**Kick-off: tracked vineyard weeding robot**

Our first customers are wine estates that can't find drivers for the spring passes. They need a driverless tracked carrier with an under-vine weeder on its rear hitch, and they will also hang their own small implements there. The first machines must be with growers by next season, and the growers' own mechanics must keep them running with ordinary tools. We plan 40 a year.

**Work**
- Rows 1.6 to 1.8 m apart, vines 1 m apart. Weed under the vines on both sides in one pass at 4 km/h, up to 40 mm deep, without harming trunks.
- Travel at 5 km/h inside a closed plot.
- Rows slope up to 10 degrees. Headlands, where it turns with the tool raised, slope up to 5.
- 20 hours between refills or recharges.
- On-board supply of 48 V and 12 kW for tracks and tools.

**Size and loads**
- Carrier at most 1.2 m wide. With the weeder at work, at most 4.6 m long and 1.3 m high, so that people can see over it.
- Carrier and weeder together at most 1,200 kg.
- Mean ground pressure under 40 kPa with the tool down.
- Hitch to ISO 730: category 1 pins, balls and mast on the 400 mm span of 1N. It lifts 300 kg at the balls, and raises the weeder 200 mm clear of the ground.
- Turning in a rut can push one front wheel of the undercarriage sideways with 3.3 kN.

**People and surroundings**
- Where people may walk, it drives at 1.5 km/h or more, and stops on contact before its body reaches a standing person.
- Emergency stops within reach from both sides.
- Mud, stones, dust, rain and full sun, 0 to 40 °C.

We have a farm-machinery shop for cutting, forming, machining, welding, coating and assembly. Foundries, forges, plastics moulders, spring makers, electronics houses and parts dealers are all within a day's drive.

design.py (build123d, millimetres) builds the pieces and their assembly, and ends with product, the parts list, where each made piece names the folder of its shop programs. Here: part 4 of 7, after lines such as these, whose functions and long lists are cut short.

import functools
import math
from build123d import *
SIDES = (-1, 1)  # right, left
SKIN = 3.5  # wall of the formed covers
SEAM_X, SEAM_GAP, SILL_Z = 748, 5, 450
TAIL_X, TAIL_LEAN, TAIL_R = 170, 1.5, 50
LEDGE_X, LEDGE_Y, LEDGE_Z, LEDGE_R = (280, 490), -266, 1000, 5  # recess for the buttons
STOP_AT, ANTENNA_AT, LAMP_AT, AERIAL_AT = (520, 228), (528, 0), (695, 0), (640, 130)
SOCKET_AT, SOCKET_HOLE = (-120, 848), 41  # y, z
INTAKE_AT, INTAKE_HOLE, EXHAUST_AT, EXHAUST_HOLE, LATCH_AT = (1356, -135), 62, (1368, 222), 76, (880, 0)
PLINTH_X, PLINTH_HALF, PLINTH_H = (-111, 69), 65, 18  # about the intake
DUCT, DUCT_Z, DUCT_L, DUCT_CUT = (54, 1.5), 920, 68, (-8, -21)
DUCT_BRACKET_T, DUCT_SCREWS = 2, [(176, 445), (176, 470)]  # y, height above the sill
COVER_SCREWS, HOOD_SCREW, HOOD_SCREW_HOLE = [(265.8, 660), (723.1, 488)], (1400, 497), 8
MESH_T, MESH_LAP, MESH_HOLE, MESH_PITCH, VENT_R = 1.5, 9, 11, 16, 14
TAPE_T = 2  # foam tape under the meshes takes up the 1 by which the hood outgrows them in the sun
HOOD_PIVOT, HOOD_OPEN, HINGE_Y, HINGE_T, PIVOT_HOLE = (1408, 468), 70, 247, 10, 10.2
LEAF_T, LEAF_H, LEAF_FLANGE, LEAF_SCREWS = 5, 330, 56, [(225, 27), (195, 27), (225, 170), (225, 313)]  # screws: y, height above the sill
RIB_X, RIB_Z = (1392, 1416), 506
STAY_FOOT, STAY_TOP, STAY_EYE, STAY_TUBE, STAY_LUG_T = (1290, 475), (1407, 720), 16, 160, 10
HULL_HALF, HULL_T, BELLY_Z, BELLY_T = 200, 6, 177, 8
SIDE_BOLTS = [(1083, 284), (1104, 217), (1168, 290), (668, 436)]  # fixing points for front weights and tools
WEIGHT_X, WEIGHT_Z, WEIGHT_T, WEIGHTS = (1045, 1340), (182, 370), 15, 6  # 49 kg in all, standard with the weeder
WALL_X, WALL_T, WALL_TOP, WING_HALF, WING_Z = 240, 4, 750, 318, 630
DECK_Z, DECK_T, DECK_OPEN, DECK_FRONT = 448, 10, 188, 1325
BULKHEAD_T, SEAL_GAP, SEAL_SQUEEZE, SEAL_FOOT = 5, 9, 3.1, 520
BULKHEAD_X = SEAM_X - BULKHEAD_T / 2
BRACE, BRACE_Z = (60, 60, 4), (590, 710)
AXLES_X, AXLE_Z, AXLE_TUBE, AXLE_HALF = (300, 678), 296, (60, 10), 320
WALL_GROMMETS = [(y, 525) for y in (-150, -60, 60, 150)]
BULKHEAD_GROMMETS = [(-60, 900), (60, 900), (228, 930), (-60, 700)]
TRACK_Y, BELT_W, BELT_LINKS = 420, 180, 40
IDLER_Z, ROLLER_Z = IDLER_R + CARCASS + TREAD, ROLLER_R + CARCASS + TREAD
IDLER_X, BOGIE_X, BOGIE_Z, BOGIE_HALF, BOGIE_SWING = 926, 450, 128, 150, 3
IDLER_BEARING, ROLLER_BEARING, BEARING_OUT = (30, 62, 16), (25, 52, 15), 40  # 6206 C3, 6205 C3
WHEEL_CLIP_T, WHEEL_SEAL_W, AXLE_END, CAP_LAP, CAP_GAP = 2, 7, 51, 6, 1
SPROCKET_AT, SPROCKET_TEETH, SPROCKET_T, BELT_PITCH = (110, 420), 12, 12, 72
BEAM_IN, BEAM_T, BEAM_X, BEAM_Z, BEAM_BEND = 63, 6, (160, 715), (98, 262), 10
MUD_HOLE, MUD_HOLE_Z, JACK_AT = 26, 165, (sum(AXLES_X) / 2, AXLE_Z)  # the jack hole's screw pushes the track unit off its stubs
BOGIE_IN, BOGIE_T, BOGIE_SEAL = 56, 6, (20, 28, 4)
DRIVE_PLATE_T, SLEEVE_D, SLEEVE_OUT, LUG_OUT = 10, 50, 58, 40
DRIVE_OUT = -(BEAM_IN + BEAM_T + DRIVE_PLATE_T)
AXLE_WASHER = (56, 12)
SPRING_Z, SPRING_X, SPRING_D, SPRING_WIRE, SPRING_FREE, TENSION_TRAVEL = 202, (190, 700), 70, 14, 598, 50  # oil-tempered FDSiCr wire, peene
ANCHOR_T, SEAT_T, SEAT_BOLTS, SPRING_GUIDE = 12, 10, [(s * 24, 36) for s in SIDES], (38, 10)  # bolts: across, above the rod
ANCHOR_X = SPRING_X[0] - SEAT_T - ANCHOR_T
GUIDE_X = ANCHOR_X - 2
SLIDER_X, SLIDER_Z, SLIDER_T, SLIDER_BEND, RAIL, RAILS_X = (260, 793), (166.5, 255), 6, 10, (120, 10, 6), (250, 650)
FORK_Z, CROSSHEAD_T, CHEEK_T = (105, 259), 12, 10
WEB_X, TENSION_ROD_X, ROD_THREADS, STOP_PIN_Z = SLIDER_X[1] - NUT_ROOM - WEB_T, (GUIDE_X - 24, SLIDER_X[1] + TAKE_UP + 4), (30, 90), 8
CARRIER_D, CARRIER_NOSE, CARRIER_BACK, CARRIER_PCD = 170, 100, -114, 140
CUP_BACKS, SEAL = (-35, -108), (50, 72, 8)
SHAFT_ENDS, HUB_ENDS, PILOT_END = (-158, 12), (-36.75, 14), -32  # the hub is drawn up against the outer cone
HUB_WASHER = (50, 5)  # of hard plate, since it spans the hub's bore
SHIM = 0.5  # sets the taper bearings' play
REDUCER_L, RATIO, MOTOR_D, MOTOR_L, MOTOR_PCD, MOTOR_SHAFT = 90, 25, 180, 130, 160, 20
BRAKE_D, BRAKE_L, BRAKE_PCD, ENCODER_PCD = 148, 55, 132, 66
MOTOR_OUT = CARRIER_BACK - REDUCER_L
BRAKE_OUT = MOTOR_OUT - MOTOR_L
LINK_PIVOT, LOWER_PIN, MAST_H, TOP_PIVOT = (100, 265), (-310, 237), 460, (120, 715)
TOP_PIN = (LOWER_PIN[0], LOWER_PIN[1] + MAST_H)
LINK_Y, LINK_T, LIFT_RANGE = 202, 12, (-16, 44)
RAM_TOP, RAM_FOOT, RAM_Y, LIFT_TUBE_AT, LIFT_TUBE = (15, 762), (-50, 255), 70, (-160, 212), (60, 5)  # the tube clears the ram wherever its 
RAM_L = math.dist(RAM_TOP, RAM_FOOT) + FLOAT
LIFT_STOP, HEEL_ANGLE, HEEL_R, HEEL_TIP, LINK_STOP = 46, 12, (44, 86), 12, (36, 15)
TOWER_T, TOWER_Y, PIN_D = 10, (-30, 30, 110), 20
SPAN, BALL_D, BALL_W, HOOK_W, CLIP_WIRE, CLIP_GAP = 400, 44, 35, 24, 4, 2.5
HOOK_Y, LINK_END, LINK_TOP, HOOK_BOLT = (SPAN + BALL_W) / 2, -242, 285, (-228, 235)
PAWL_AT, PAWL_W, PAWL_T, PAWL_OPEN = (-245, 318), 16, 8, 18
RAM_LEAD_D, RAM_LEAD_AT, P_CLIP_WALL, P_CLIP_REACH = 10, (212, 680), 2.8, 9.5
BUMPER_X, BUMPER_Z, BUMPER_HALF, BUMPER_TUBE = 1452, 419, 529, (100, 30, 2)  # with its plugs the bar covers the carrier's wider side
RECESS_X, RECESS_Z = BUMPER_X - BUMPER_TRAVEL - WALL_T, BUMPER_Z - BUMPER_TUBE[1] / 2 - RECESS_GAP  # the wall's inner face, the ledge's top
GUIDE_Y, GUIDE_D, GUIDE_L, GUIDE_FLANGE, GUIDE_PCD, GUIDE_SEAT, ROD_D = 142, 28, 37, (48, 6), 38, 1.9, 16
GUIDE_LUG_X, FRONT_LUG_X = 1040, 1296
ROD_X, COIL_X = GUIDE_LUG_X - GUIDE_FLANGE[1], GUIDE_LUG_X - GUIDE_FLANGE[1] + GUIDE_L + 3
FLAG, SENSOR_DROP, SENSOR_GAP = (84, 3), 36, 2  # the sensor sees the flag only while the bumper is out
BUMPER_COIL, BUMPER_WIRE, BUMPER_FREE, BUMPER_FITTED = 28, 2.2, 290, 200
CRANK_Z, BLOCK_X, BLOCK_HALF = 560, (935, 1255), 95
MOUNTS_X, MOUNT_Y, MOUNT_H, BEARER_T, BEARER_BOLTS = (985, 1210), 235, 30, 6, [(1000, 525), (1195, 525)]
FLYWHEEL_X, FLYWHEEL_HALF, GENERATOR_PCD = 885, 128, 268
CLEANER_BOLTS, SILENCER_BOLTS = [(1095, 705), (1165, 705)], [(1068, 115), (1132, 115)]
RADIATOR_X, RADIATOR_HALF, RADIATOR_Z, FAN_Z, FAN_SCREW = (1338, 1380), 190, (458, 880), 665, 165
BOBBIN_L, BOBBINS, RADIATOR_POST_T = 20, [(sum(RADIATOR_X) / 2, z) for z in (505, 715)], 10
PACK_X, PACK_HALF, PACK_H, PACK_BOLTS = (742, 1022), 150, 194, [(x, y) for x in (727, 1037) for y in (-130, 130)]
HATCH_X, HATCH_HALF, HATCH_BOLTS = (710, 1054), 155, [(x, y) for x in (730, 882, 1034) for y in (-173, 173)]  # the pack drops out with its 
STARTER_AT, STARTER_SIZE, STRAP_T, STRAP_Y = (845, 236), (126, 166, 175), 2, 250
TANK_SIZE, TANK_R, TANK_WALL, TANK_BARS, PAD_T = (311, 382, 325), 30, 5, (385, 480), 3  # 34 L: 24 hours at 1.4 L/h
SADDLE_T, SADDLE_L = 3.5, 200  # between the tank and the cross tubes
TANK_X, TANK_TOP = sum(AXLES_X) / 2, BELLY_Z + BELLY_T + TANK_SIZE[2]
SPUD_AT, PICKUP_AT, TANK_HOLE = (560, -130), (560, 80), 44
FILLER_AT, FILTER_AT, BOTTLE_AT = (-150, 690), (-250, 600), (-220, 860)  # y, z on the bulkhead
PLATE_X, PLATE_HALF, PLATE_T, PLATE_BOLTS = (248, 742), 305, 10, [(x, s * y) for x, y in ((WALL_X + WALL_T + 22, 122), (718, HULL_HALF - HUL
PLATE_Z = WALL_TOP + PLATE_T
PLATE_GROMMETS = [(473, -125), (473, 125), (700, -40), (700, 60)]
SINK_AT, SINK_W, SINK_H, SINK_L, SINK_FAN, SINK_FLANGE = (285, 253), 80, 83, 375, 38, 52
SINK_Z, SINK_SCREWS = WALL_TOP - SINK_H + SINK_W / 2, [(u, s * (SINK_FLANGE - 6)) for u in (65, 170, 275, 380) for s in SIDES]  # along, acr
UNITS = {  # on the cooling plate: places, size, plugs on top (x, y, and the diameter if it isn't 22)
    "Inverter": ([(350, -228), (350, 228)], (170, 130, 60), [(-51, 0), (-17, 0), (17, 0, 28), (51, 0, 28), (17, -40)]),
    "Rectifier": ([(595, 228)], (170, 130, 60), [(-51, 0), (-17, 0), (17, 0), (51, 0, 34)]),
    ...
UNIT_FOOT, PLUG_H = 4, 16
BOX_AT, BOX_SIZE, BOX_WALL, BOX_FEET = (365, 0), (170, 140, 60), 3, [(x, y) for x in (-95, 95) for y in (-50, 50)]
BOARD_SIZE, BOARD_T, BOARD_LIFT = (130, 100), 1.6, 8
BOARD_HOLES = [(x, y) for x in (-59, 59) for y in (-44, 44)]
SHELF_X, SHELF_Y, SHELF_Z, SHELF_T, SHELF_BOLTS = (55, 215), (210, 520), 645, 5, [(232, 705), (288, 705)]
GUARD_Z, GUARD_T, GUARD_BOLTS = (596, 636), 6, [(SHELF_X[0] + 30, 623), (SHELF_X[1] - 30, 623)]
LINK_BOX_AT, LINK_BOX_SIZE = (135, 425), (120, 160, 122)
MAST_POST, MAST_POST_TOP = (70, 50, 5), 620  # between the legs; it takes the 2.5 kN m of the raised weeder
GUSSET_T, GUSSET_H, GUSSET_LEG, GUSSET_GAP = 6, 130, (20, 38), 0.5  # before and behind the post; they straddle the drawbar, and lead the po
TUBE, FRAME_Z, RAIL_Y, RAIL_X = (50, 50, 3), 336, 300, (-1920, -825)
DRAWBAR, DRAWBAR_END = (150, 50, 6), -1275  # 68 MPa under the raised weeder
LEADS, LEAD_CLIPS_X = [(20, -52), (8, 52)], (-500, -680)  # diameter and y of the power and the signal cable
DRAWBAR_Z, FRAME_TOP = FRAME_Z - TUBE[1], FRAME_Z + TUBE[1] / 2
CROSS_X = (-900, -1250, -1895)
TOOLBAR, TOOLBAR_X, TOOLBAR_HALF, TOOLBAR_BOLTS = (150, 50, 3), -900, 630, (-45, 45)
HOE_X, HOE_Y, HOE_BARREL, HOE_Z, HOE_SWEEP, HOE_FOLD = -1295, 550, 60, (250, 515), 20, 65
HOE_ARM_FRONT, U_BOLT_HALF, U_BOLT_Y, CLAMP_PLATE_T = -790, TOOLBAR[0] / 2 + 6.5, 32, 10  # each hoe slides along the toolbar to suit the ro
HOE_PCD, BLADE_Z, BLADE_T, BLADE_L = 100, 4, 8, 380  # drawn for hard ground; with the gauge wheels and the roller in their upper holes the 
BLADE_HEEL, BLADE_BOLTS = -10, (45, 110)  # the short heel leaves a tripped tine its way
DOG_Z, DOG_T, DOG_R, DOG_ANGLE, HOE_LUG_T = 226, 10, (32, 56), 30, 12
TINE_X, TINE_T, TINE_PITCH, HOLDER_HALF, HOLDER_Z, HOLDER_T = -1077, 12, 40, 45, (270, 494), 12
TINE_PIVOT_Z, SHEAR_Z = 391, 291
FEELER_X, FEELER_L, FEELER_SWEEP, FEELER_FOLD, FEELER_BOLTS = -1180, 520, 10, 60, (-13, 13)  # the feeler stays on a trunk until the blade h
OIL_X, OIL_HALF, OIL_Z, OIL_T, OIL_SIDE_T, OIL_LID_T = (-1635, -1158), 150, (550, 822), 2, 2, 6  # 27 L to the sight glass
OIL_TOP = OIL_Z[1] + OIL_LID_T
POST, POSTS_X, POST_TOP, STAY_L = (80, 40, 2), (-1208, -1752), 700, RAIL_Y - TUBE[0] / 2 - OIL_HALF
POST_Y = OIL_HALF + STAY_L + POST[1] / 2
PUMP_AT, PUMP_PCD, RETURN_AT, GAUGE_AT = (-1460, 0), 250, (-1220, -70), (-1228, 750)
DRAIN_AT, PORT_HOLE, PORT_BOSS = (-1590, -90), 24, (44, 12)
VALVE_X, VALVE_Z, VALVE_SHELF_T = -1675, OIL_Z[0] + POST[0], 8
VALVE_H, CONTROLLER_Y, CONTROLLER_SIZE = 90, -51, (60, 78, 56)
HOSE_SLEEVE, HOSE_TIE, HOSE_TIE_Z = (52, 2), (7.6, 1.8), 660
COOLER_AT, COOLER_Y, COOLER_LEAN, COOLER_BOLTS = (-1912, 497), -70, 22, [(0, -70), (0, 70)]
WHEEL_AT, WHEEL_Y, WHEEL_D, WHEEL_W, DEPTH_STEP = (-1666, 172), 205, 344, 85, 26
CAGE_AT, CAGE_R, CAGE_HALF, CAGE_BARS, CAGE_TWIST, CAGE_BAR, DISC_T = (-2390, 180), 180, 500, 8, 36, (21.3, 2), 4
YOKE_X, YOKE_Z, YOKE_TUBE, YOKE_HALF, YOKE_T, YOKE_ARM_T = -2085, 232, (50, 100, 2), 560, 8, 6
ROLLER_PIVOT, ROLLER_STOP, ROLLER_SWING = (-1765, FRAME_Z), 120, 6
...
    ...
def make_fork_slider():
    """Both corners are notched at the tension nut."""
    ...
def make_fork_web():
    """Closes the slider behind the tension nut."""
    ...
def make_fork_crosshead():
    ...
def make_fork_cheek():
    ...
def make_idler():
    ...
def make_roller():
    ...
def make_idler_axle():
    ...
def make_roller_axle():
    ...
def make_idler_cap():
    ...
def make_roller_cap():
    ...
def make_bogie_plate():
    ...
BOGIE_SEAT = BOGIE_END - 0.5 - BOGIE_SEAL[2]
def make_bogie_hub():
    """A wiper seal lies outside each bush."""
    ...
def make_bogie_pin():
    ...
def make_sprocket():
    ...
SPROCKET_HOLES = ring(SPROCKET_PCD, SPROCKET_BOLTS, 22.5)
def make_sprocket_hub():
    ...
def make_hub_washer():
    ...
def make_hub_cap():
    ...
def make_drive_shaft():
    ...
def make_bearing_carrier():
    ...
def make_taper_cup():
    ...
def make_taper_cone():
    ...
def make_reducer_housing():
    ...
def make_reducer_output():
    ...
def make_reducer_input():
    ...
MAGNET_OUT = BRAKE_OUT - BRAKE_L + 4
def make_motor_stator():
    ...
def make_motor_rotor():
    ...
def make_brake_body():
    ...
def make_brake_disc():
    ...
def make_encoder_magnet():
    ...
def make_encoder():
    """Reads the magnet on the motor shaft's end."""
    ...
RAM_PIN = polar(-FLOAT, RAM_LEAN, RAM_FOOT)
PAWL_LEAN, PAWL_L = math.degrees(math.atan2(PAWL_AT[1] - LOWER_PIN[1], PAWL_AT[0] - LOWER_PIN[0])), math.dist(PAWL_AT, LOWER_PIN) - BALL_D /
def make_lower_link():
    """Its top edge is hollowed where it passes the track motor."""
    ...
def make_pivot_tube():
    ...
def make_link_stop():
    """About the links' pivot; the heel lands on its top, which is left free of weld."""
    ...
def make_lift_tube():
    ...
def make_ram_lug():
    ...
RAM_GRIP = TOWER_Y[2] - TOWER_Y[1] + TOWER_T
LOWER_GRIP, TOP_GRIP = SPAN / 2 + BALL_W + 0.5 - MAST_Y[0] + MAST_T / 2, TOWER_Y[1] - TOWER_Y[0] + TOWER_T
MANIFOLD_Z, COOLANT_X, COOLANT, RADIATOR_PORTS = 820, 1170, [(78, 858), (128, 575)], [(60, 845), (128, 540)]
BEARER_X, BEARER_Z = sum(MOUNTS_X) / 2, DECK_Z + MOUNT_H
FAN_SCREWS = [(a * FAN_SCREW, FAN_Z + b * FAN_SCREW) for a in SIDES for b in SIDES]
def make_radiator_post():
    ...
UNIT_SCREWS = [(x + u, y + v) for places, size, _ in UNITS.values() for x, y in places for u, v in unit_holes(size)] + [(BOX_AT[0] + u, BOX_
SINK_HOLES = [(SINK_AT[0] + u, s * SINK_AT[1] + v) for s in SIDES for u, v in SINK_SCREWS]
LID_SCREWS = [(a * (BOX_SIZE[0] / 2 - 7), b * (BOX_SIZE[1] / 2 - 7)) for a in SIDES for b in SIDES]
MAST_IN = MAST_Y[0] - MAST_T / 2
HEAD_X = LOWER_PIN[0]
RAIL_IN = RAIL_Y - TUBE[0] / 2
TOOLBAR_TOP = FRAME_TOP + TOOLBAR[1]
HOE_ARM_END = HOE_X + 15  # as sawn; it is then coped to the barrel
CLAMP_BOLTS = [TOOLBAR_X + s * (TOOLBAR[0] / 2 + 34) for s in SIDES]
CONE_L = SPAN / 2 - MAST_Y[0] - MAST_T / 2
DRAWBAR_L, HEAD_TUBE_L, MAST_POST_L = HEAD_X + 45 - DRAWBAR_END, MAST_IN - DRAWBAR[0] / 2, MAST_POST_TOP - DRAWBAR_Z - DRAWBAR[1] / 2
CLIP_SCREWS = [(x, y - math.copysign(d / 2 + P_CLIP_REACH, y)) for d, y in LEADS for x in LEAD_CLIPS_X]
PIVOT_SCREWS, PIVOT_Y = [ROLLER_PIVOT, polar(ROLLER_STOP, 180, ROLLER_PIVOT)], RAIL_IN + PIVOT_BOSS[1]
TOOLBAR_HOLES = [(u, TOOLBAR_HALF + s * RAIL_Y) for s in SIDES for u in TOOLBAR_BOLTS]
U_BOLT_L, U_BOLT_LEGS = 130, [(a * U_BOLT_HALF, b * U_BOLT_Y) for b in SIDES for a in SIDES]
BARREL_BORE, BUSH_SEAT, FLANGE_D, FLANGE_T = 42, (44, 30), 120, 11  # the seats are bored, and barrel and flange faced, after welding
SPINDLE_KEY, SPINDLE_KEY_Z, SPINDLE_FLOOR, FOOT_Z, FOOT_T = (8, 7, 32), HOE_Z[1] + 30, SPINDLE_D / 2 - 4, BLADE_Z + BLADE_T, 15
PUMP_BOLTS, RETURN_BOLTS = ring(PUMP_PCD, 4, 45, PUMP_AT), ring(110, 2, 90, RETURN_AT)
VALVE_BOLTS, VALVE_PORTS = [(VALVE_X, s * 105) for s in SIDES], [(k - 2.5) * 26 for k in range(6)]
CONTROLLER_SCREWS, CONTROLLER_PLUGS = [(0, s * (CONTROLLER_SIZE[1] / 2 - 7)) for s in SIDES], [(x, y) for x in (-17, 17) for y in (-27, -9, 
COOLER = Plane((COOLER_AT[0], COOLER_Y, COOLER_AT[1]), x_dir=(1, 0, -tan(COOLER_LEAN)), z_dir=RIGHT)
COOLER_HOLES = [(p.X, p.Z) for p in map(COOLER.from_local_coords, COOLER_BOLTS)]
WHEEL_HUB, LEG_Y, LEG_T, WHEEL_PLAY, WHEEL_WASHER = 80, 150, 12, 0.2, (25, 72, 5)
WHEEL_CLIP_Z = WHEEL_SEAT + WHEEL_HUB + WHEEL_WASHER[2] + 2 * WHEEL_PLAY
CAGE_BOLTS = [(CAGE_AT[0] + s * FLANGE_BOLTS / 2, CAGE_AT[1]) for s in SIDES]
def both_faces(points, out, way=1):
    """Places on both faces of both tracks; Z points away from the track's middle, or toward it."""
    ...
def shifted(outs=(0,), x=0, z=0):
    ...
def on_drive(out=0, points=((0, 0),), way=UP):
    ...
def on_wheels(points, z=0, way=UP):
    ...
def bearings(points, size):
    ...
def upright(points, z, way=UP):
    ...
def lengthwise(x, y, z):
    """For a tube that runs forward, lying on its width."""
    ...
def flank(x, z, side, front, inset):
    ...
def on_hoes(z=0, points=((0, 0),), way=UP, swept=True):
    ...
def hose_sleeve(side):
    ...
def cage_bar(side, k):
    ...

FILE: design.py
def places():
    here = [Location()]
    idlers, rollers = [(0, IDLER_Z), (IDLER_X, IDLER_Z)], [(BOGIE_X + s * BOGIE_HALF, ROLLER_Z) for s in SIDES]
    bogie, sleeves = (BOGIE_X, BOGIE_Z), [(x, AXLE_Z) for x in AXLES_X]
    pair, wall, seal_out = (lambda out: (-out, out)), BEAM_IN + BEAM_T, BEARING_OUT + WHEEL_CLIP_T
    stop_z = ROLLER_Z + 28 + BOGIE_HALF * math.sin(math.radians(BOGIE_SWING)) + 0.3
    rails = lambda y, f: [Pos(x, y + f * (BEAM_IN - RAIL[2] / 2), stop_z) for x in RAILS_X]
    spring = lambda x, way=FORE: [facing((x, s * TRACK_Y, SPRING_Z), way) for s in SIDES]
    guides = lambda x, way=FORE, drop=0: [facing((x, s * GUIDE_Y, BUMPER_Z - drop), way) for s in SIDES]
    bushes = guides(GUIDE_LUG_X, AFT) + guides(FRONT_LUG_X, AFT)
    ram = facing((RAM_TOP[0], RAM_Y, RAM_TOP[1]), (RAM_TOP[0] - RAM_FOOT[0], 0, RAM_TOP[1] - RAM_FOOT[1]), (RAM_TOP[1] - RAM_FOOT[1], 0, RAM_FOOT[0] - RAM_TOP[0]))
    ram_pins = [across(at, RAM_Y + s * RAM_GRIP / 2, s) for at, s in ((RAM_TOP, 1), (RAM_PIN, -1))]
    lower_pins = [across(LOWER_PIN, s * MAST_IN, -s, DOWN) for s in SIDES]
    top_pins = [across(at, -TOP_GRIP / 2, -1, DOWN) for at in (TOP_PIVOT, TOP_PIN)]
    generator = facing((FLYWHEEL_X, 0, CRANK_Z), AFT, UP)
    on_bulkhead = lambda points, lift=0: [facing((SEAM_X + BULKHEAD_T / 2 + lift, y, z), FORE, LEFT) for y, z in points]
    fan = facing((RADIATOR_X[1], 0, FAN_Z), FORE, LEFT)
    box = Pos(*BOX_AT, PLATE_Z)
    sinks = [facing((SINK_AT[0], s * SINK_AT[1], SINK_Z), FORE, LEFT) for s in SIDES]
    under, under_flat = (Pos(0, 0, -SKIN - crown) * Rot(180, 0, 0) for crown in (0.05, 0))
    buttons, stops = upright(BUTTONS, LEDGE_Z), [on_roof(at) for at in STOPS]
    lamp, latch, intake, antenna, aerial = (on_roof(at) for at in (LAMP_AT, LATCH_AT, INTAKE_AT, ANTENNA_AT, AERIAL_AT))
    socket = facing((TAIL_X + (SOCKET_AT[1] - SILL_Z) * tan(TAIL_LEAN), *SOCKET_AT), -TAIL.z_dir)
    on_vents = lambda depth: [flank_plane(s, True).offset(s * (SKIN + depth)).location for s in SIDES]
    stay = Location((STAY_FOOT[0], STAY_Y, STAY_FOOT[1]), (0, math.degrees(math.atan2(STAY_TOP[0] - STAY_FOOT[0], STAY_TOP[1] - STAY_FOOT[1])), 0))
    mounts = [(x, s * MOUNT_Y) for s in SIDES for x in MOUNTS_X]
    toolbar_bolts = [(TOOLBAR_X + u, z - TOOLBAR_HALF) for u, z in TOOLBAR_HOLES]
    frame_under, hoe_in, arm_y = FRAME_Z - TUBE[1] / 2, HOE_Y - TUBE[0] / 2, PIVOT_Y + 0.5 + PIVOT_BUSH[4]
    tine_bolts = lambda z, y, way: [across((TINE_X, z), s * y, s * way) for s in SIDES]
    feeler_bolts = [(FEELER_X + u, s * HOE_Y) for s in SIDES for u in FEELER_BOLTS]
    stay_z, stay_end, valve_z = OIL_Z[0] + POST[0] / 2, POSTS_X[1] + POST[0] / 2 + STAY_L, VALVE_Z + VALVE_SHELF_T
    ram_clip = across(RAM_LEAD_AT, TOWER_Y[2] + TOWER_T / 2, 1, AFT)
    lead_clips = [[facing((x, y, frame_under), UP, (0, -y, 0)) for x in LEAD_CLIPS_X] for _, y in LEADS]
    ports = [across(GAUGE_AT, -OIL_HALF, -1), facing((*DRAIN_AT, OIL_Z[0]), DOWN)]
    return {
        "Belly": here,
        "Hull side": [Pos(0, s * (HULL_HALF - HULL_T / 2), 0) for s in SIDES],
        "Cross tube": [across(at, -AXLE_HALF, 1) for at in sleeves],
        "Stub axle": [across(at, s * AXLE_HALF, s) for s in SIDES for at in sleeves],
        "Rear wall": [Pos(WALL_X, 0, 0)],
        "Wall brace": [across((WALL_X + WALL_T + BRACE[0] / 2, z), -HULL_IN, 1) for z in BRACE_Z],
        "Front wall": here,
        "Deck": [Pos(0, 0, DECK_Z - DECK_T)],
        "Skirt": [Location((RECESS_X - SKIRT_L / 2, 0, 0), (0, 0, 90 - 90 * s)) for s in SIDES],
        "Bulkhead": [Pos(BULKHEAD_X, 0, 0)],
        "Striker": here,
        "Tower plate": [Pos(0, y, 0) for y in TOWER_Y],
        "Cover tab": [flank(x, z, s, False, SKIN) * Pos(-22, 0, 0) for s in SIDES for x, z in COVER_SCREWS],
        "Plate tab": [*(facing((WALL_X + WALL_T, y, WALL_TOP), UP, FORE) for _, y in PLATE_BOLTS[:2]), *(facing((x, math.copysign(HULL_IN, y), WALL_TOP), UP, (0, -y, 0)) for x, y in PLATE_BOLTS[2:])],
        "Hinge lug": [Pos(0, s * (HINGE_Y + HINGE_T / 2), 0) for s in SIDES],
        "Stay lug": [Pos(0, STAY_LUG_T / 2 - LEAF_OUT, 0)],
        "Radiator post": [Pos(0, s * (RADIATOR_HALF + BOBBIN_L + RADIATOR_POST_T / 2), 0) for s in SIDES],
        "Guide lug": [facing((x + HULL_T / 2, s * GUIDE_Y, BUMPER_Z), (s, 0, 0), (0, s, 0)) for s in SIDES for x in (GUIDE_LUG_X, FRONT_LUG_X)],
        "Pivot tube": [across(LINK_PIVOT, -HULL_IN, 1)],
        "Link stop": [Location((LINK_PIVOT[0], s * (HULL_HALF + LINK_T / 2), LINK_PIVOT[1]), (0, LIFT_STOP - HEEL_ANGLE, 0)) for s in SIDES],
        "Wall grommet": [facing((WALL_X, y, z), FORE) for y, z in WALL_GROMMETS],
        "Bulkhead grommet": [facing((BULKHEAD_X, y, z), FORE) for y, z in BULKHEAD_GROMMETS],
        "Plate grommet": upright(PLATE_GROMMETS, WALL_TOP),
        "Seam seal": here,
        "Side bolt": [across(at, s * HULL_HALF, s) for s in SIDES for at in SIDE_BOLTS[3:]],
        "Front weight": [Pos(0, s * (HULL_HALF + (k + 0.5) * WEIGHT_T), 0) for s in SIDES for k in range(WEIGHTS)],
        "Weight bolt": [across(at, s * (HULL_HALF + WEIGHTS * WEIGHT_T), s) for s in SIDES for at in SIDE_BOLTS[:3]],
        "Shelf": here,
        "Shelf bolt": [facing((WALL_X - SHELF_T, y, z), AFT) for y, z in SHELF_BOLTS],
        "Shelf nut": [facing((WALL_X + WALL_T, y, z), FORE) for y, z in SHELF_BOLTS],
        "Shelf guard": [Pos(0, SHELF_Y[1] + GUARD_T / 2, 0)],
        "Guard bolt": [across(at, SHELF_Y[1] + GUARD_T, 1) for at in GUARD_BOLTS],
        "Link box": [Pos(*LINK_BOX_AT, SHELF_Z)],
        "Link box screw": upright(LINK_BOX_SCREWS, SHELF_Z + UNIT_FOOT),
        "Bumper bar": [across((BUMPER_X + BUMPER_TUBE[0] / 2, BUMPER_Z), -BUMPER_HALF, 1)],
        "Bumper rod": guides(ROD_X),
        "Rod screw": guides(BUMPER_X + BUMPER_TUBE[0]),
        "Bumper strip": [facing((BUMPER_X + BUMPER_TUBE[0], -BUMPER_HALF, BUMPER_Z), LEFT, UP)],
        "Bumper plug": [across((BUMPER_X + BUMPER_TUBE[0] / 2, BUMPER_Z), s * BUMPER_HALF, s) for s in SIDES],
        "Bumper guide": bushes,
        "Guide screw": [bush * Pos(*p, GUIDE_SEAT) for bush in bushes for p in ring(GUIDE_PCD, 4, 45)],
        "Spring washer": guides(COIL_X, AFT),
        "Bumper spring": guides(COIL_X),
        "Bumper collar": guides(COIL_X + BUMPER_FITTED),
        "Bumper flag": guides(ROD_X, AFT),
        "Bumper screw": guides(ROD_X - FLAG[1], AFT),
        "Bumper sensor": guides(ROD_X + SENSOR_GAP, drop=SENSOR_DROP),
        "Sensor nut": guides(GUIDE_LUG_X, AFT, SENSOR_DROP) + guides(GUIDE_LUG_X + HULL_T, FORE, SENSOR_DROP),
        "Right beam half": shifted(),
        "Left beam half": shifted(),
        "Drive plate": shifted([DRIVE_OUT + DRIVE_PLATE_T / 2]),
        "Sleeve lug": shifted([LUG_OUT + DRIVE_PLATE_T / 2], AXLES_X[0], AXLE_Z),
        "Belt slide": shifted([f * (LUG_OUT + DRIVE_PLATE_T / 2) for f in SIDES], AXLES_X[1], AXLE_Z),
        "Axle sleeve": on_wheels(sleeves[:1], DRIVE_OUT),
        "Front sleeve": on_wheels(sleeves[1:], DRIVE_OUT),
        "Spring anchor": shifted(x=ANCHOR_X),
        "Guide rail": [p for s in SIDES for f in SIDES for p in rails(s * TRACK_Y, s * f)],
        "Axle washer": on_wheels(sleeves, SLEEVE_OUT),
        "Axle bolt": on_wheels(sleeves, SLEEVE_OUT + AXLE_WASHER[1]),
        "Jack bolt": on_wheels([JACK_AT], DRIVE_OUT + DRIVE_PLATE_T),
        "Tension rod": spring(TENSION_ROD_X[0]),
        "Rod seat": spring(SPRING_X[1]),
        "Recoil spring": spring(SPRING_X[0]),
        "Spring seat": spring(SPRING_X[0] - SEAT_T),
        "Spring guide": spring(GUIDE_X),
        "Stop nut": spring(GUIDE_X, AFT),
        "Stop pin": [Pos(TENSION_ROD_X[0] + STOP_PIN_Z, s * TRACK_Y, SPRING_Z + STOP_L / 2) for s in SIDES],
        "Seat bolt": [facing((ANCHOR_X, s * TRACK_Y + y, SPRING_Z + z), AFT) for s in SIDES for y, z in SEAT_BOLTS],
        "Tension nut": spring(SLIDER_X[1], AFT),
        "Fork slider": shifted(),
        "Fork web": shifted(x=WEB_X),
        "Fork crosshead": shifted(x=SLIDER_X[1]),
        "Fork cheek": shifted(pair(BEAM_IN + CHEEK_T / 2)),
        "Idler": on_wheels(idlers),
        "Rear axle": on_wheels(idlers[:1]),
        "Front axle": on_wheels(idlers[1:]),
        "Idler bearing inner": bearings(idlers, IDLER_BEARING),
        "Idler bearing outer": bearings(idlers, IDLER_BEARING),
        "Idler circlip": both_faces(idlers, BEARING_OUT),
        "Idler seal": both_faces(idlers, seal_out + WHEEL_SEAL_W, -1),
        "Idler cap": both_faces(idlers, AXLE_END),
        "Rear axle bolt": both_faces(idlers[:1], wall),
        "Front axle bolt": both_faces(idlers[1:], BEAM_IN + CHEEK_T),
        "Roller": on_wheels(rollers),
        "Roller axle": on_wheels(rollers),
        "Roller bearing inner": bearings(rollers, ROLLER_BEARING),
        "Roller bearing outer": bearings(rollers, ROLLER_BEARING),
        "Roller circlip": both_faces(rollers, BEARING_OUT),
        "Roller seal": both_faces(rollers, seal_out + WHEEL_SEAL_W, -1),
        "Roller cap": both_faces(rollers, AXLE_END),
        "Roller bolt": both_faces(rollers, BOGIE_IN + BOGIE_T),
        "Bogie plate": shifted(pair(BOGIE_IN + BOGIE_T / 2), BOGIE_X),
        "Bogie hub": on_wheels([bogie]),
        "Bogie bush": both_faces([bogie], BOGIE_SEAT - 0.5, -1),
        "Bogie seal": both_faces([bogie], BOGIE_SEAT),
        "Bogie pin": on_wheels([bogie]),
        "Bogie bolt": both_faces([bogie], wall),
        "Rubber track": [Location((0, s * TRACK_Y, 0), (90, 0, 0)) for s in SIDES],
        "Bearing carrier": on_drive(),
        "Shaft seal": on_drive(-25, way=DOWN),
        "Taper cup": [axis * facing((0, 0, z), way) for axis in on_drive() for z, way in zip(CUP_BACKS, (DOWN, UP))],
        "Taper cone": [axis * facing((0, 0, z), way) for axis in on_drive() for z, way in zip(CUP_BACKS, (DOWN, UP))],
        "Bearing shim": on_drive(CUP_BACKS[1] - SHIM),
        "Drive shaft": on_drive(),
        "Sprocket hub": on_drive(),
        "Hub washer": on_drive(HUB_ENDS[1]),
        "Hub bolt": on_drive(HUB_ENDS[1] + HUB_WASHER[1]),
        "Hub cap": on_drive(HUB_ENDS[1]),
        "Sprocket": on_drive(),
        "Sprocket bolt": on_drive(SPROCKET_T / 2, SPROCKET_HOLES),
        "Carrier bolt": on_drive(DRIVE_OUT + DRIVE_PLATE_T, ring(CARRIER_PCD, 6, 30)),
        "Reducer housing": on_drive(),
        "Reducer output": on_drive(),
        "Reducer input": on_drive(),
        "Motor stator": on_drive(),
        "Motor rotor": on_drive(),
        "Motor bolt": on_drive(MOTOR_OUT + 12, ring(MOTOR_PCD, 4, 45)),
        "Brake body": on_drive(),
        "Brake disc": on_drive(),
        "Brake screw": on_drive(BRAKE_OUT - BRAKE_L, ring(BRAKE_PCD, 3, 60), DOWN),
        "Encoder magnet": on_drive(MAGNET_OUT, way=DOWN),
        "Encoder": on_drive(),
        "Encoder screw": on_drive(BRAKE_OUT - BRAKE_L - 4, ring(ENCODER_PCD, 2, 90), DOWN),
        "Lower link": [Pos(0, s * (LINK_Y + LINK_T / 2), 0) for s in SIDES],
        "Lift tube": [across(LIFT_TUBE_AT, -LINK_Y, 1)],
        "Ram lug": [Pos(0, RAM_Y + s * (RAM_GRIP / 2 - 5), 0) for s in SIDES],
        "Link bush": [across(LINK_PIVOT, s * LINK_Y, -s) for s in SIDES],
        "Right hook": [Pos(0, -HOOK_Y, 0)],
        "Left hook": [Pos(0, HOOK_Y, 0)],
        "Hook pawl": [Location((PAWL_AT[0], s * HOOK_Y, PAWL_AT[1]), (0, -PAWL_LEAN, 0)) for s in SIDES],
        "Hook bolt": [across(HOOK_BOLT, s * (HOOK_Y + HOOK_W / 2), s) for s in SIDES],
        "Link shaft": [across(LINK_PIVOT, 0, 1)],
        "Link circlip": [across(LINK_PIVOT, s * (LINK_Y + LINK_T + 0.25), s) for s in SIDES],
        "Ram tube": [ram],
        "Ram drive": [ram],
        "Ram rod": [ram * Pos(0, 0, -RAM_L)],
        "Ram pin": ram_pins,
        "Ram circlip": [p * Pos(0, 0, -RAM_GRIP - 1.45) for p in ram_pins],
        "Ram lead clip": [ram_clip],
        "Ram clip screw": [ram_clip * Pos(RAM_LEAD_D / 2 + P_CLIP_REACH, 0, 2)],
        "Top link": [facing((TOP_PIVOT[0], 0, TOP_PIVOT[1]), (TOP_PIN[0] - TOP_PIVOT[0], 0, TOP_PIN[1] - TOP_PIVOT[1]), (TOP_PIN[1] - TOP_PIVOT[1], 0, TOP_PIVOT[0] - TOP_PIN[0]))],
        "Top pin": top_pins,
        "Lower pin": lower_pins,
        "Hitch ball": [across(LOWER_PIN, s * HOOK_Y, s) for s in SIDES],
        "Top clip": [p * Pos(0, 0, -TOP_GRIP - CLIP_GAP) for p in top_pins],
        "Lower clip": [p * Pos(0, 0, -LOWER_GRIP - CLIP_GAP) for p in lower_pins],
        "Engine": here,
        "Generator": [generator],
        "Generator bolt": [generator * Pos(*p, 12) for p in ring(GENERATOR_PCD, 4, 45)],
        "Engine bearer": [Location((BEARER_X, 0, 0), (0, 0, 90 - 90 * s)) for s in SIDES],
        "Bearer bolt": [across(at, s * (BLOCK_HALF + BEARER_T), s) for s in SIDES for at in BEARER_BOLTS],
        "Engine mount": upright(mounts, DECK_Z),
        "Mount bolt": upright(mounts, BEARER_Z + BEARER_T),
        "Air cleaner": here,
        "Cleaner bolt": [across(at, -BLOCK_HALF - 5, -1) for at in CLEANER_BOLTS],
        "Silencer": here,
        "Silencer bolt": upright(SILENCER_BOLTS, MANIFOLD_Z + 8),
        "Radiator": here,
        "Radiator mount": [across(at, s * RADIATOR_HALF, s) for s in SIDES for at in BOBBINS],
        "Radiator bolt": [across(at, s * (RADIATOR_HALF + BOBBIN_L + RADIATOR_POST_T), s) for s in SIDES for at in BOBBINS],
        "Fan shroud": [fan],
        "Fan impeller": [fan],
        "Fan screw": [facing((RADIATOR_X[1] + 4, y, z), FORE) for y, z in FAN_SCREWS],
        "Fuel tank": [Pos(TANK_X, 0, BELLY_Z + BELLY_T)],
        "Tank pad": [*(Pos(x, 0, TANK_TOP) for x in TANK_BARS), *(across((TANK_X, TANK_TOP - 80), s * HULL_IN, -s, UP) for s in SIDES)],
        "Tank saddle": [across(at, -SADDLE_L / 2, 1, way) for at, way in zip(sleeves, (FORE, AFT))],
        "Tank bar": [Pos(x, 0, TANK_TOP) for x in TANK_BARS],
        "Tank bolt": [across((x, TANK_BAR_Z), s * (HULL_IN - 3), -s) for s in SIDES for x in TANK_BARS],
        "Filler spud": [Pos(*SPUD_AT, TANK_TOP)],
        "Fuel pickup": [Pos(*PICKUP_AT, TANK_TOP)],
        "Filler neck": on_bulkhead([FILLER_AT]),
        "Fuel filter": on_bulkhead([FILTER_AT]),
        "Expansion bottle": on_bulkhead([BOTTLE_AT]),
        "Bulkhead screw": on_bulkhead(FILLER_SCREWS + FILTER_SCREWS + BOTTLE_SCREWS, 4),
        "Battery pack": here,
        "Pack hatch": [Pos(0, 0, BELLY_Z - BELLY_T)],
        "Pack bolt": upright(PACK_BOLTS, BELLY_Z - BELLY_T, DOWN),
        "Pack nut": upright(PACK_BOLTS, BELLY_Z + 4),
        "Hatch bolt": upright(HATCH_BOLTS, BELLY_Z - BELLY_T, DOWN),
        "Battery tray": [Pos(*STARTER_AT, DECK_Z)],
        "Starter battery": [Pos(*STARTER_AT, DECK_Z + STRAP_T)],
        "Pole fuse": [Pos(STARTER_AT[0] + 40, STARTER_AT[1] - 62, DECK_Z + STRAP_T + STARTER_SIZE[2])],
        "Battery strap": [Pos(STARTER_AT[0], STRAP_Y, DECK_Z + STRAP_T)],
        "Strap screw": upright(STRAP_BOLTS, DECK_Z + 2 * STRAP_T),
        "Cooling plate": [Pos(0, 0, WALL_TOP)],
        "Plate screw": upright(PLATE_BOLTS, PLATE_Z),
        "Heat sink": sinks,
        "Sink fan": sinks,
        "Sink screw": upright(SINK_HOLES, WALL_TOP - UNIT_FOOT, DOWN),
        **{name: upright(points, PLATE_Z) for name, (points, _, _) in UNITS.items()},
        "Unit screw": upright(UNIT_SCREWS, PLATE_Z + UNIT_FOOT),
        "Control box": [box],
        "Safety board": [box * Pos(0, 0, BOX_WALL + BOARD_LIFT)],
        "Board screw": [box * Pos(*p, BOX_WALL + BOARD_LIFT + BOARD_T) for p in BOARD_HOLES],
        "Control lid": [box * Pos(0, 0, BOX_SIZE[2])],
        "Lid screw": [box * Pos(*p, BOX_SIZE[2] + 4) for p in LID_SCREWS],
        "Rear cover": here,
        "Cover washer": [flank(x, z, s, False, 0) for s in SIDES for x, z in COVER_SCREWS],
        "Cover screw": [flank(x, z, s, False, -1.6) for s in SIDES for x, z in COVER_SCREWS],
        "Antenna": [antenna],
        "Antenna nut": [antenna * under],
        "Aerial": [aerial],
        "Aerial nut": [aerial * under],
        "Signal lamp": [lamp],
        "Lamp nut": [lamp * under_flat],
        "Stop body": stops,
        "Stop head": stops,
        "Stop ring": [p * under for p in stops],
        "Push button": buttons[:2] + buttons[3:],
        "Selector": buttons[2:3],
        "Button ring": [p * under_flat for p in buttons],
        "Tool socket": [socket],
        "Socket nut": [socket * under],
        "Tool plug": [socket],
        "Front hood": here,
        "Upper tape": on_vents(TAPE_T / 2 + 0.1),
        "Lower tape": on_vents(TAPE_T / 2 + 0.1),
        "Grille tape": [LEAF.offset(MESH_T + TAPE_T / 2 - 0.05).location],
        "Upper vent": on_vents(TAPE_T + MESH_T / 2 + 0.1),
        "Lower vent": on_vents(TAPE_T + MESH_T / 2 + 0.1),
        "Grille": [LEAF.offset(MESH_T / 2 - 0.05).location],
        "Right hinge leaf": [LEAF.offset(-0.05).location],
        "Left hinge leaf": [LEAF.offset(-0.05).location],
        "Hood rib": [Location((0, 0, RIB_Z + LEAF_T / 2), (90 - 90 * s, 0, 0)) for s in SIDES],
        "Hood tab": [flank(*HOOD_SCREW, s, True, SKIN + 0.1) * Pos(-22, 0, 0) for s in SIDES],
        "Hood washer": [flank(*HOOD_SCREW, s, True, 0) for s in SIDES],
        "Hood screw": [flank(*HOOD_SCREW, s, True, -1.6) for s in SIDES],
        "Leaf screw": [LEAF.location * Pos(s * y, z, MESH_T - 0.05) for s in SIDES for y, z in LEAF_SCREWS],
        "Hinge screw": [across(HOOD_PIVOT, s * HINGE_Y, -s) for s in SIDES],
        "Stay rod": [stay],
        "Stay tube": [stay],
        "Stay screw": [across(at, -LEAF_OUT, -1) for at in (STAY_FOOT, STAY_TOP)],
        "Exhaust duct": [Pos(*EXHAUST_AT, DUCT_Z)],
        "Duct bracket": [LEAF.offset(-0.05).location],
        "Duct screw": [LEAF.location * Pos(y, z, MESH_T - 0.05) for y, z in DUCT_SCREWS],
        "Duct nut": [LEAF.location * facing((y, z, -DUCT_BRACKET_T - 0.05), DOWN) for y, z in DUCT_SCREWS],
        "Intake plinth": [intake],
        "Intake cap": [intake * Pos(0, 0, PLINTH_H)],
        "Intake nut": [intake * under * Pos(0, 0, 0.3)],
        "Latch plate": [latch],
        "Latch nut": [latch * under],
        "Latch handle": [latch],
        "Latch tongue": [latch],
        "Latch washer": [latch * facing((0, 0, -26), DOWN)],
        "Latch screw": [latch * facing((0, 0, -27), DOWN)],
        "Mast leg": [Location((HEAD_X, 0, 0), (0, 0, 90 - 90 * s)) for s in SIDES],
        "Guide cone": [across(LOWER_PIN, s * (SPAN / 2 - CONE_L), s) for s in SIDES],
        "Head tube": [across((HEAD_X, DRAWBAR_Z), s * DRAWBAR[0] / 2, s) for s in SIDES],
        "Mast post": [Pos(HEAD_X, 0, frame_under)],
        "Mast gusset": [Pos(HEAD_X + s * (MAST_POST[0] + GUSSET_T) / 2, 0, frame_under) for s in SIDES],
        "Mast plug": [Pos(HEAD_X, 0, MAST_POST_TOP)],
        "Drawbar": [lengthwise(DRAWBAR_END, 0, DRAWBAR_Z)],
        "Drawbar plug": [lengthwise(DRAWBAR_END + DRAWBAR_L, 0, DRAWBAR_Z), facing((DRAWBAR_END, 0, DRAWBAR_Z), AFT, LEFT)],
        "Power clip": lead_clips[0],
        "Signal clip": lead_clips[1],
        "Clip screw": upright(CLIP_SCREWS, frame_under + 2),
        "Cross member": [across((x, FRAME_Z), -RAIL_IN, 1) for x in CROSS_X],
        "Frame rail": [lengthwise(RAIL_X[0], s * RAIL_Y, FRAME_Z) for s in SIDES],
        "Tank post": [Pos(x, s * POST_Y, FRAME_TOP) for s in SIDES for x in POSTS_X],
        "Tank stay": [p for s in SIDES for p in (facing((stay_end - STAY_L, s * POST_Y, stay_z), FORE, UP), *(across((x, stay_z), s * OIL_HALF, s, UP) for x in (POSTS_X[0], stay_end - POST[1] / 2)))],
        "Oil trough": here,
        "Right oil side": [Pos(0, OIL_SIDE_T / 2 - OIL_HALF, 0)],
        "Left oil side": [Pos(0, OIL_HALF - OIL_SIDE_T / 2, 0)],
        "Oil lid": [Pos(0, 0, OIL_Z[1])],
        "Port boss": ports,
        "Drain washer": [ports[1] * Pos(0, 0, PORT_BOSS[1])],
        "Drain plug": [ports[1] * Pos(0, 0, PORT_BOSS[1] + 1.5)],
        "Valve shelf": [Pos(0, 0, VALVE_Z)],
        "Cooler bracket": [Pos(0, COOLER_Y + 4, 0)],
        "Wheel leg": [Pos(0, s * (LEG_Y - LEG_T / 2), 0) for s in SIDES],
        "Wheel axle": [across(WHEEL_AT, s * LEG_Y, s) for s in SIDES],
        "Pivot boss": [across(at, s * PIVOT_Y, s) for s in SIDES for at in PIVOT_SCREWS],
        "Pivot screw": [across(at, s * PIVOT_Y, s) for s in SIDES for at in PIVOT_SCREWS],
        "Pivot bush": [across(ROLLER_PIVOT, s * arm_y, -s) for s in SIDES],
        "Roller arm": [Pos(0, s * (arm_y + YOKE_T / 2), 0) for s in SIDES],
        "Yoke tube": [across((YOKE_X, YOKE_Z), -YOKE_HALF, 1)],
        "Yoke arm": [Pos(0, s * (YOKE_HALF + YOKE_ARM_T / 2), 0) for s in SIDES],
        "Toolbar": [across((TOOLBAR_X, FRAME_TOP + TOOLBAR[1] / 2), -TOOLBAR_HALF, 1)],
        "Toolbar sleeve": upright(toolbar_bolts, FRAME_TOP),
        "Frame sleeve": [*upright(toolbar_bolts, frame_under), *upright([(x, 0) for x in CLAMP_BOLTS], frame_under - DRAWBAR[1])],
        "Feeler sleeve": upright(feeler_bolts, frame_under),
        "Toolbar plug": [across((TOOLBAR_X, FRAME_TOP + TOOLBAR[1] / 2), s * TOOLBAR_HALF, s) for s in SIDES],
        "Toolbar bolt": upright(toolbar_bolts, TOOLBAR_TOP),
        "Toolbar nut": upright(toolbar_bolts, frame_under, DOWN),
        "Post plug": [*(Pos(x, s * POST_Y, POST_TOP) for s in SIDES for x in POSTS_X), *(facing((stay_end, s * POST_Y, stay_z), FORE, UP) for s in SIDES)],
        "Rail plug": [facing((x, s * y, FRAME_Z), way) for s in SIDES for x, y, way in ((RAIL_X[0], RAIL_Y, AFT), (RAIL_X[1], RAIL_Y, FORE), (HOE_ARM_FRONT, HOE_Y, FORE))],
        "Toolbar clamp": [Pos(TOOLBAR_X, 0, 0)],
        "Clamp bolt": upright([(x, 0) for x in CLAMP_BOLTS], frame_under + 5),
        "Clamp nut": upright([(x, 0) for x in CLAMP_BOLTS], frame_under - DRAWBAR[1], DOWN),
        "Hoe arm": [lengthwise(HOE_ARM_END, s * HOE_Y, FRAME_Z) for s in SIDES],
        "U bolt": [Pos(TOOLBAR_X, s * HOE_Y + b * U_BOLT_Y, TOOLBAR_TOP) for s in SIDES for b in SIDES],
        "Clamp plate": [Pos(TOOLBAR_X, s * HOE_Y, frame_under - CLAMP_PLATE_T) for s in SIDES],
        "U nut": upright([(TOOLBAR_X + u, s * HOE_Y + v) for s in SIDES for u, v in U_BOLT_LEGS], frame_under - CLAMP_PLATE_T, DOWN),
        "Hoe barrel": on_hoes(swept=False),
        "Barrel flange": on_hoes(HOE_Z[1] - FLANGE_T, swept=False),
        "Hoe lug": [place * Rot(0, 0, -s * DOG_ANGLE) for s, place in zip(SIDES, on_hoes())],
        "Hoe bush": [p for ends in zip(on_hoes(HOE_Z[0], way=DOWN), on_hoes(HOE_Z[1])) for p in ends],
        "Hoe spindle": on_hoes(),
        "Hoe dog": on_hoes(DOG_Z),
        "Hoe foot": on_hoes(FOOT_Z),
        "Spindle circlip": on_hoes(HOE_Z[1] + 2.25),
        "Spindle key": on_hoes(SPINDLE_KEY_Z, [(SPINDLE_FLOOR, 0)]),
        "Hoe blade": on_hoes(BLADE_Z),
        "Blade bolt": on_hoes(BLADE_Z, [(x, 0) for x in BLADE_BOLTS], DOWN),
        "Blade nut": on_hoes(FOOT_Z + FOOT_T, [(x, 0) for x in BLADE_BOLTS]),
        "Swing case": on_hoes(HOE_Z[1], swept=False),
        "Swing shaft": on_hoes(HOE_Z[1]),
        "Swing screw": on_hoes(HOE_Z[1] + 12, ring(HOE_PCD, 4, 45), swept=False),
        "Hose sleeve": [hose_sleeve(s) for s in SIDES],
        "Hose tie": [facing((POSTS_X[1], s * POST_Y, HOSE_TIE_Z), (0, 0, s)) for s in SIDES],
        "Tine holder": [Pos(TINE_X, s * (hoe_in - HOLDER_T / 2), 0) for s in SIDES],
        "Tine": [Pos(TINE_X, s * (hoe_in - HOLDER_T - TINE_T / 2), 0) for s in SIDES],
        "Tine bolt": tine_bolts(TINE_PIVOT_Z, hoe_in - HOLDER_T - TINE_T, -1),
        "Tine nut": tine_bolts(TINE_PIVOT_Z, hoe_in, 1),
        "Shear bolt": tine_bolts(SHEAR_Z, hoe_in - HOLDER_T - TINE_T, -1),
        "Shear nut": tine_bolts(SHEAR_Z, hoe_in, 1),
        "Feeler": [Pos(FEELER_X, s * HOE_Y, frame_under) for s in SIDES],
        "Feeler rod": [Location((FEELER_X, s * HOE_Y, frame_under), (0, 0, s * (90 + FEELER_SWEEP))) for s in SIDES],
        "Feeler bolt": upright(feeler_bolts, FRAME_TOP),
        "Pump housing": [Pos(*PUMP_AT, OIL_TOP)],
        "Pump motor": [Pos(*PUMP_AT, OIL_TOP)],
        "Pump screw": upright(PUMP_BOLTS, OIL_TOP + 12),
        "Return filter": [Pos(*RETURN_AT, OIL_TOP)],
        "Breather": [Pos(*RETURN_AT, OIL_TOP)],
        "Filter screw": upright(RETURN_BOLTS, OIL_TOP + 8),
        "Sight glass": [ports[0] * Pos(0, 0, PORT_BOSS[1])],
        "Valve block": [Pos(VALVE_X, 0, valve_z)],
        "Valve screw": upright(VALVE_BOLTS, valve_z + 10),
        "Weeder controller": [Pos(VALVE_X, CONTROLLER_Y, valve_z + VALVE_H)],
        "Controller screw": upright([(VALVE_X + x, CONTROLLER_Y + y) for x, y in CONTROLLER_SCREWS], valve_z + VALVE_H + CONTROLLER_SIZE[2]),
        "Oil cooler": [COOLER.location],
        "Cooler bolt": [across(at, COOLER_Y + 8, 1) for at in COOLER_HOLES],
        "Tyre": [across(WHEEL_AT, s * WHEEL_Y, s) for s in SIDES],
        "Rim": [across(WHEEL_AT, s * WHEEL_Y, s) for s in SIDES],
        "Wheel washer": [across(WHEEL_AT, s * (WHEEL_Y + WHEEL_HUB / 2 + WHEEL_PLAY), s) for s in SIDES],
        "Wheel circlip": [across(WHEEL_AT, s * (LEG_Y + WHEEL_CLIP_Z + 0.05), s) for s in SIDES],
        "Wheel bolt": [across(WHEEL_AT, s * (LEG_Y - LEG_T), -s) for s in SIDES],
        "Cage shaft": [across(CAGE_AT, 0, 1)],
        "Cage disc": [across(CAGE_AT, y, 1) for y in (-CAGE_HALF, 0, CAGE_HALF)],
        "Cage bar": [cage_bar(s, k) for s in SIDES for k in range(CAGE_BARS)],
        "Flange housing": [across(CAGE_AT, s * YOKE_HALF, -s) for s in SIDES],
        "Flange insert": [across(CAGE_AT, s * YOKE_HALF, -s) for s in SIDES],
        "Grub screw": [facing((CAGE_AT[0] + 18.5, s * (YOKE_HALF - GRUB_Z), CAGE_AT[1]), FORE) for s in SIDES],
        "Flange bolt": [across(at, s * (YOKE_HALF + YOKE_ARM_T), s) for s in SIDES for at in CAGE_BOLTS],
        "Flange washer": [across(at, s * (YOKE_HALF - 14), -s) for s in SIDES for at in CAGE_BOLTS],
        "Flange nut": [across(at, s * (YOKE_HALF - 16.5), -s) for s in SIDES for at in CAGE_BOLTS],
    }


if __name__ == "__main__":
    PLACES = places()

    def copies(name, piece):
        return [place * piece for place in PLACES[name]]

    assembly = Compound(children=[
        *copies("Belly", make_belly()),  # Belly
        *copies("Hull side", make_hull_side()),  # Hull side
        *copies("Cross tube", make_cross_tube()),  # Cross tube
        *copies("Stub axle", make_stub_axle()),  # Stub axle
        *copies("Rear wall", make_rear_wall()),  # Rear wall
        *copies("Wall brace", make_wall_brace()),  # Wall brace
        *copies("Front wall", make_front_wall()),  # Front wall
        *copies("Deck", make_deck()),  # Deck
        *copies("Skirt", make_skirt()),  # Skirt
        *copies("Bulkhead", make_bulkhead()),  # Bulkhead
        *copies("Striker", make_striker()),  # Striker
        *copies("Tower plate", make_tower_plate()),  # Tower plate
        *copies("Cover tab", make_tab()),  # Cover tab
        *copies("Plate tab", make_tab()),  # Plate tab
        *copies("Hinge lug", make_hinge_lug()),  # Hinge lug
        *copies("Stay lug", make_stay_lug()),  # Stay lug
        *copies("Radiator post", make_radiator_post()),  # Radiator post
        *copies("Guide lug", make_guide_lug()),  # Guide lug
        *copies("Pivot tube", make_pivot_tube()),  # Pivot tube
        *copies("Link stop", make_link_stop()),  # Link stop
        *copies("Wall grommet", make_grommet(WALL_T)),  # Wall grommet
        *copies("Bulkhead grommet", make_grommet(BULKHEAD_T)),  # Bulkhead grommet
        *copies("Plate grommet", make_grommet(PLATE_T)),  # Plate grommet
        *copies("Seam seal", make_seam_seal()),  # Seam seal
        *copies("Side bolt", make_bolt(10, 12)),  # Side bolt
        *copies("Front weight", make_front_weight()),  # Front weight
        *copies("Weight bolt", make_bolt(10, 100)),  # Weight bolt
        *copies("Shelf", make_shelf()),  # Shelf
        *copies("Shelf bolt", make_bolt(8, 20)),  # Shelf bolt
        *copies("Shelf nut", make_lock_nut(8)),  # Shelf nut
        *copies("Shelf guard", make_shelf_guard()),  # Shelf guard
        *copies("Guard bolt", make_bolt(8, 12)),  # Guard bolt
        *copies("Link box", make_link_box()),  # Link box
        *copies("Link box screw", make_cap_screw(5, 10)),  # Link box screw
        *copies("Bumper bar", make_bumper_bar()),  # Bumper bar
        *copies("Bumper rod", make_bumper_rod()),  # Bumper rod
        *copies("Rod screw", make_button_screw(6, 16)),  # Rod screw
        *copies("Bumper strip", make_bumper_strip()),  # Bumper strip
        *copies("Bumper plug", make_tube_plug(BUMPER_TUBE)),  # Bumper plug
        *copies("Bumper guide", make_bumper_guide()),  # Bumper guide
        *copies("Guide screw", make_cap_screw(4, 8)),  # Guide screw
        *copies("Spring washer", make_ring(17, 30, 3)),  # Spring washer
        *copies("Bumper spring", make_bumper_spring()),  # Bumper spring
        *copies("Bumper collar", make_clamp_collar()),  # Bumper collar
        *copies("Bumper flag", make_bumper_flag()),  # Bumper flag
        *copies("Bumper screw", make_cap_screw(8, 16)),  # Bumper screw
        *copies("Bumper sensor", make_sensor()),  # Bumper sensor
        *copies("Sensor nut", make_nut(12, 17, 4)),  # Sensor nut
        *copies("Right beam half", make_right_beam_half()),  # Right beam half
        *copies("Left beam half", make_left_beam_half()),  # Left beam half
        *copies("Drive plate", make_drive_plate()),  # Drive plate
        *copies("Sleeve lug", make_sleeve_lug()),  # Sleeve lug
        *copies("Belt slide", make_belt_slide()),  # Belt slide
        *copies("Axle sleeve", make_axle_sleeve()),  # Axle sleeve
        *copies("Front sleeve", make_front_sleeve()),  # Front sleeve
        *copies("Spring anchor", make_spring_anchor()),  # Spring anchor
        *copies("Guide rail", make_guide_rail()),  # Guide rail
        *copies("Axle washer", make_axle_washer()),  # Axle washer
        *copies("Axle bolt", make_bolt(16, 35)),  # Axle bolt
        *copies("Jack bolt", make_bolt(12, 16)),  # Jack bolt
        *copies("Tension rod", make_tension_rod()),  # Tension rod
        *copies("Rod seat", make_rod_seat()),  # Rod seat
        *copies("Tension nut", make_lock_nut(16)),  # Tension nut
        *copies("Spring seat", make_spring_seat()),  # Spring seat
        *copies("Seat bolt", make_bolt(8, 20)),  # Seat bolt
        *copies("Spring guide", make_spring_guide()),  # Spring guide
        *copies("Recoil spring", make_recoil_spring()),  # Recoil spring
        *copies("Fork slider", make_fork_slider()),  # Fork slider
        *copies("Fork crosshead", make_fork_crosshead()),  # Fork crosshead
        *copies("Fork cheek", make_fork_cheek()),  # Fork cheek
        *copies("Fork web", make_fork_web()),  # Fork web
        *copies("Stop nut", make_castle_nut()),  # Stop nut
        *copies("Stop pin", make_stop_pin()),  # Stop pin
        *copies("Idler", make_idler()),  # Idler
        *copies("Rear axle", make_idler_axle()),  # Rear axle
        *copies("Front axle", make_idler_axle()),  # Front axle
        *copies("Idler bearing inner", make_bearing_ring(IDLER_BEARING, False)),  # Idler bearing inner
        *copies("Idler bearing outer", make_bearing_ring(IDLER_BEARING, True)),  # Idler bearing outer
        *copies("Idler circlip", make_circlip(65, 55, WHEEL_CLIP_T)),  # Idler circlip
        *copies("Idler seal", make_lip_seal(*IDLER_BEARING[:2], WHEEL_SEAL_W)),  # Idler seal
        *copies("Idler cap", make_idler_cap()),  # Idler cap
        *copies("Rear axle bolt", make_bolt(12, 35)),  # Rear axle bolt
        *copies("Front axle bolt", make_bolt(12, 40)),  # Front axle bolt
        *copies("Roller", make_roller()),  # Roller
        *copies("Roller axle", make_roller_axle()),  # Roller axle
        *copies("Roller bearing inner", make_bearing_ring(ROLLER_BEARING, False)),  # Roller bearing inner
        *copies("Roller bearing outer", make_bearing_ring(ROLLER_BEARING, True)),  # Roller bearing outer
        *copies("Roller circlip", make_circlip(55, 46, WHEEL_CLIP_T)),  # Roller circlip
        *copies("Roller seal", make_lip_seal(*ROLLER_BEARING[:2], WHEEL_SEAL_W)),  # Roller seal
        *copies("Roller cap", make_roller_cap()),  # Roller cap
        *copies("Roller bolt", make_bolt(12, 30)),  # Roller bolt
        *copies("Bogie plate", make_bogie_plate()),  # Bogie plate
        *copies("Bogie hub", make_bogie_hub()),  # Bogie hub
        *copies("Bogie bush", make_ring(20.04, 23, 25)),  # Bogie bush
        *copies("Bogie seal", make_lip_seal(*BOGIE_SEAL)),  # Bogie seal
        *copies("Bogie pin", make_bogie_pin()),  # Bogie pin
        *copies("Bogie bolt", make_bolt(12, 25)),  # Bogie bolt
        *copies("Rubber track", make_belt()),  # Rubber track
        *copies("Bearing carrier", make_bearing_carrier()),  # Bearing carrier
        *copies("Shaft seal", make_lip_seal(*SEAL)),  # Shaft seal
        *copies("Taper cup", make_taper_cup()),  # Taper cup
        *copies("Taper cone", make_taper_cone()),  # Taper cone
        *copies("Bearing shim", make_ring(63, 79.9, SHIM)),  # Bearing shim
        *copies("Drive shaft", make_drive_shaft()),  # Drive shaft
        *copies("Sprocket hub", make_sprocket_hub()),  # Sprocket hub
        *copies("Hub washer", make_hub_washer()),  # Hub washer
        *copies("Hub bolt", make_bolt(12, 25)),  # Hub bolt
        *copies("Hub cap", make_hub_cap()),  # Hub cap
        *copies("Sprocket", make_sprocket()),  # Sprocket
        *copies("Sprocket bolt", make_bolt(10, 25)),  # Sprocket bolt
        *copies("Carrier bolt", make_bolt(10, 60)),  # Carrier bolt
        *copies("Reducer housing", make_reducer_housing()),  # Reducer housing
        *copies("Reducer output", make_reducer_output()),  # Reducer output
        *copies("Reducer input", make_reducer_input()),  # Reducer input
        *copies("Motor stator", make_motor_stator()),  # Motor stator
        *copies("Motor rotor", make_motor_rotor()),  # Motor rotor
        *copies("Motor bolt", make_cap_screw(8, 25)),  # Motor bolt
        *copies("Brake body", make_brake_body()),  # Brake body
        *copies("Brake disc", make_brake_disc()),  # Brake disc
        *copies("Brake screw", make_cap_screw(6, 65)),  # Brake screw
        *copies("Encoder magnet", make_encoder_magnet()),  # Encoder magnet
        *copies("Encoder", make_encoder()),  # Encoder
        *copies("Encoder screw", make_cap_screw(4, 12)),  # Encoder screw
        *copies("Lower link", make_lower_link()),  # Lower link
        *copies("Lift tube", make_lift_tube()),  # Lift tube
        *copies("Ram lug", make_ram_lug()),  # Ram lug
        *copies("Link bush", make_flanged_bush(20, 23, 11.5, 30, 1.5)),  # Link bush
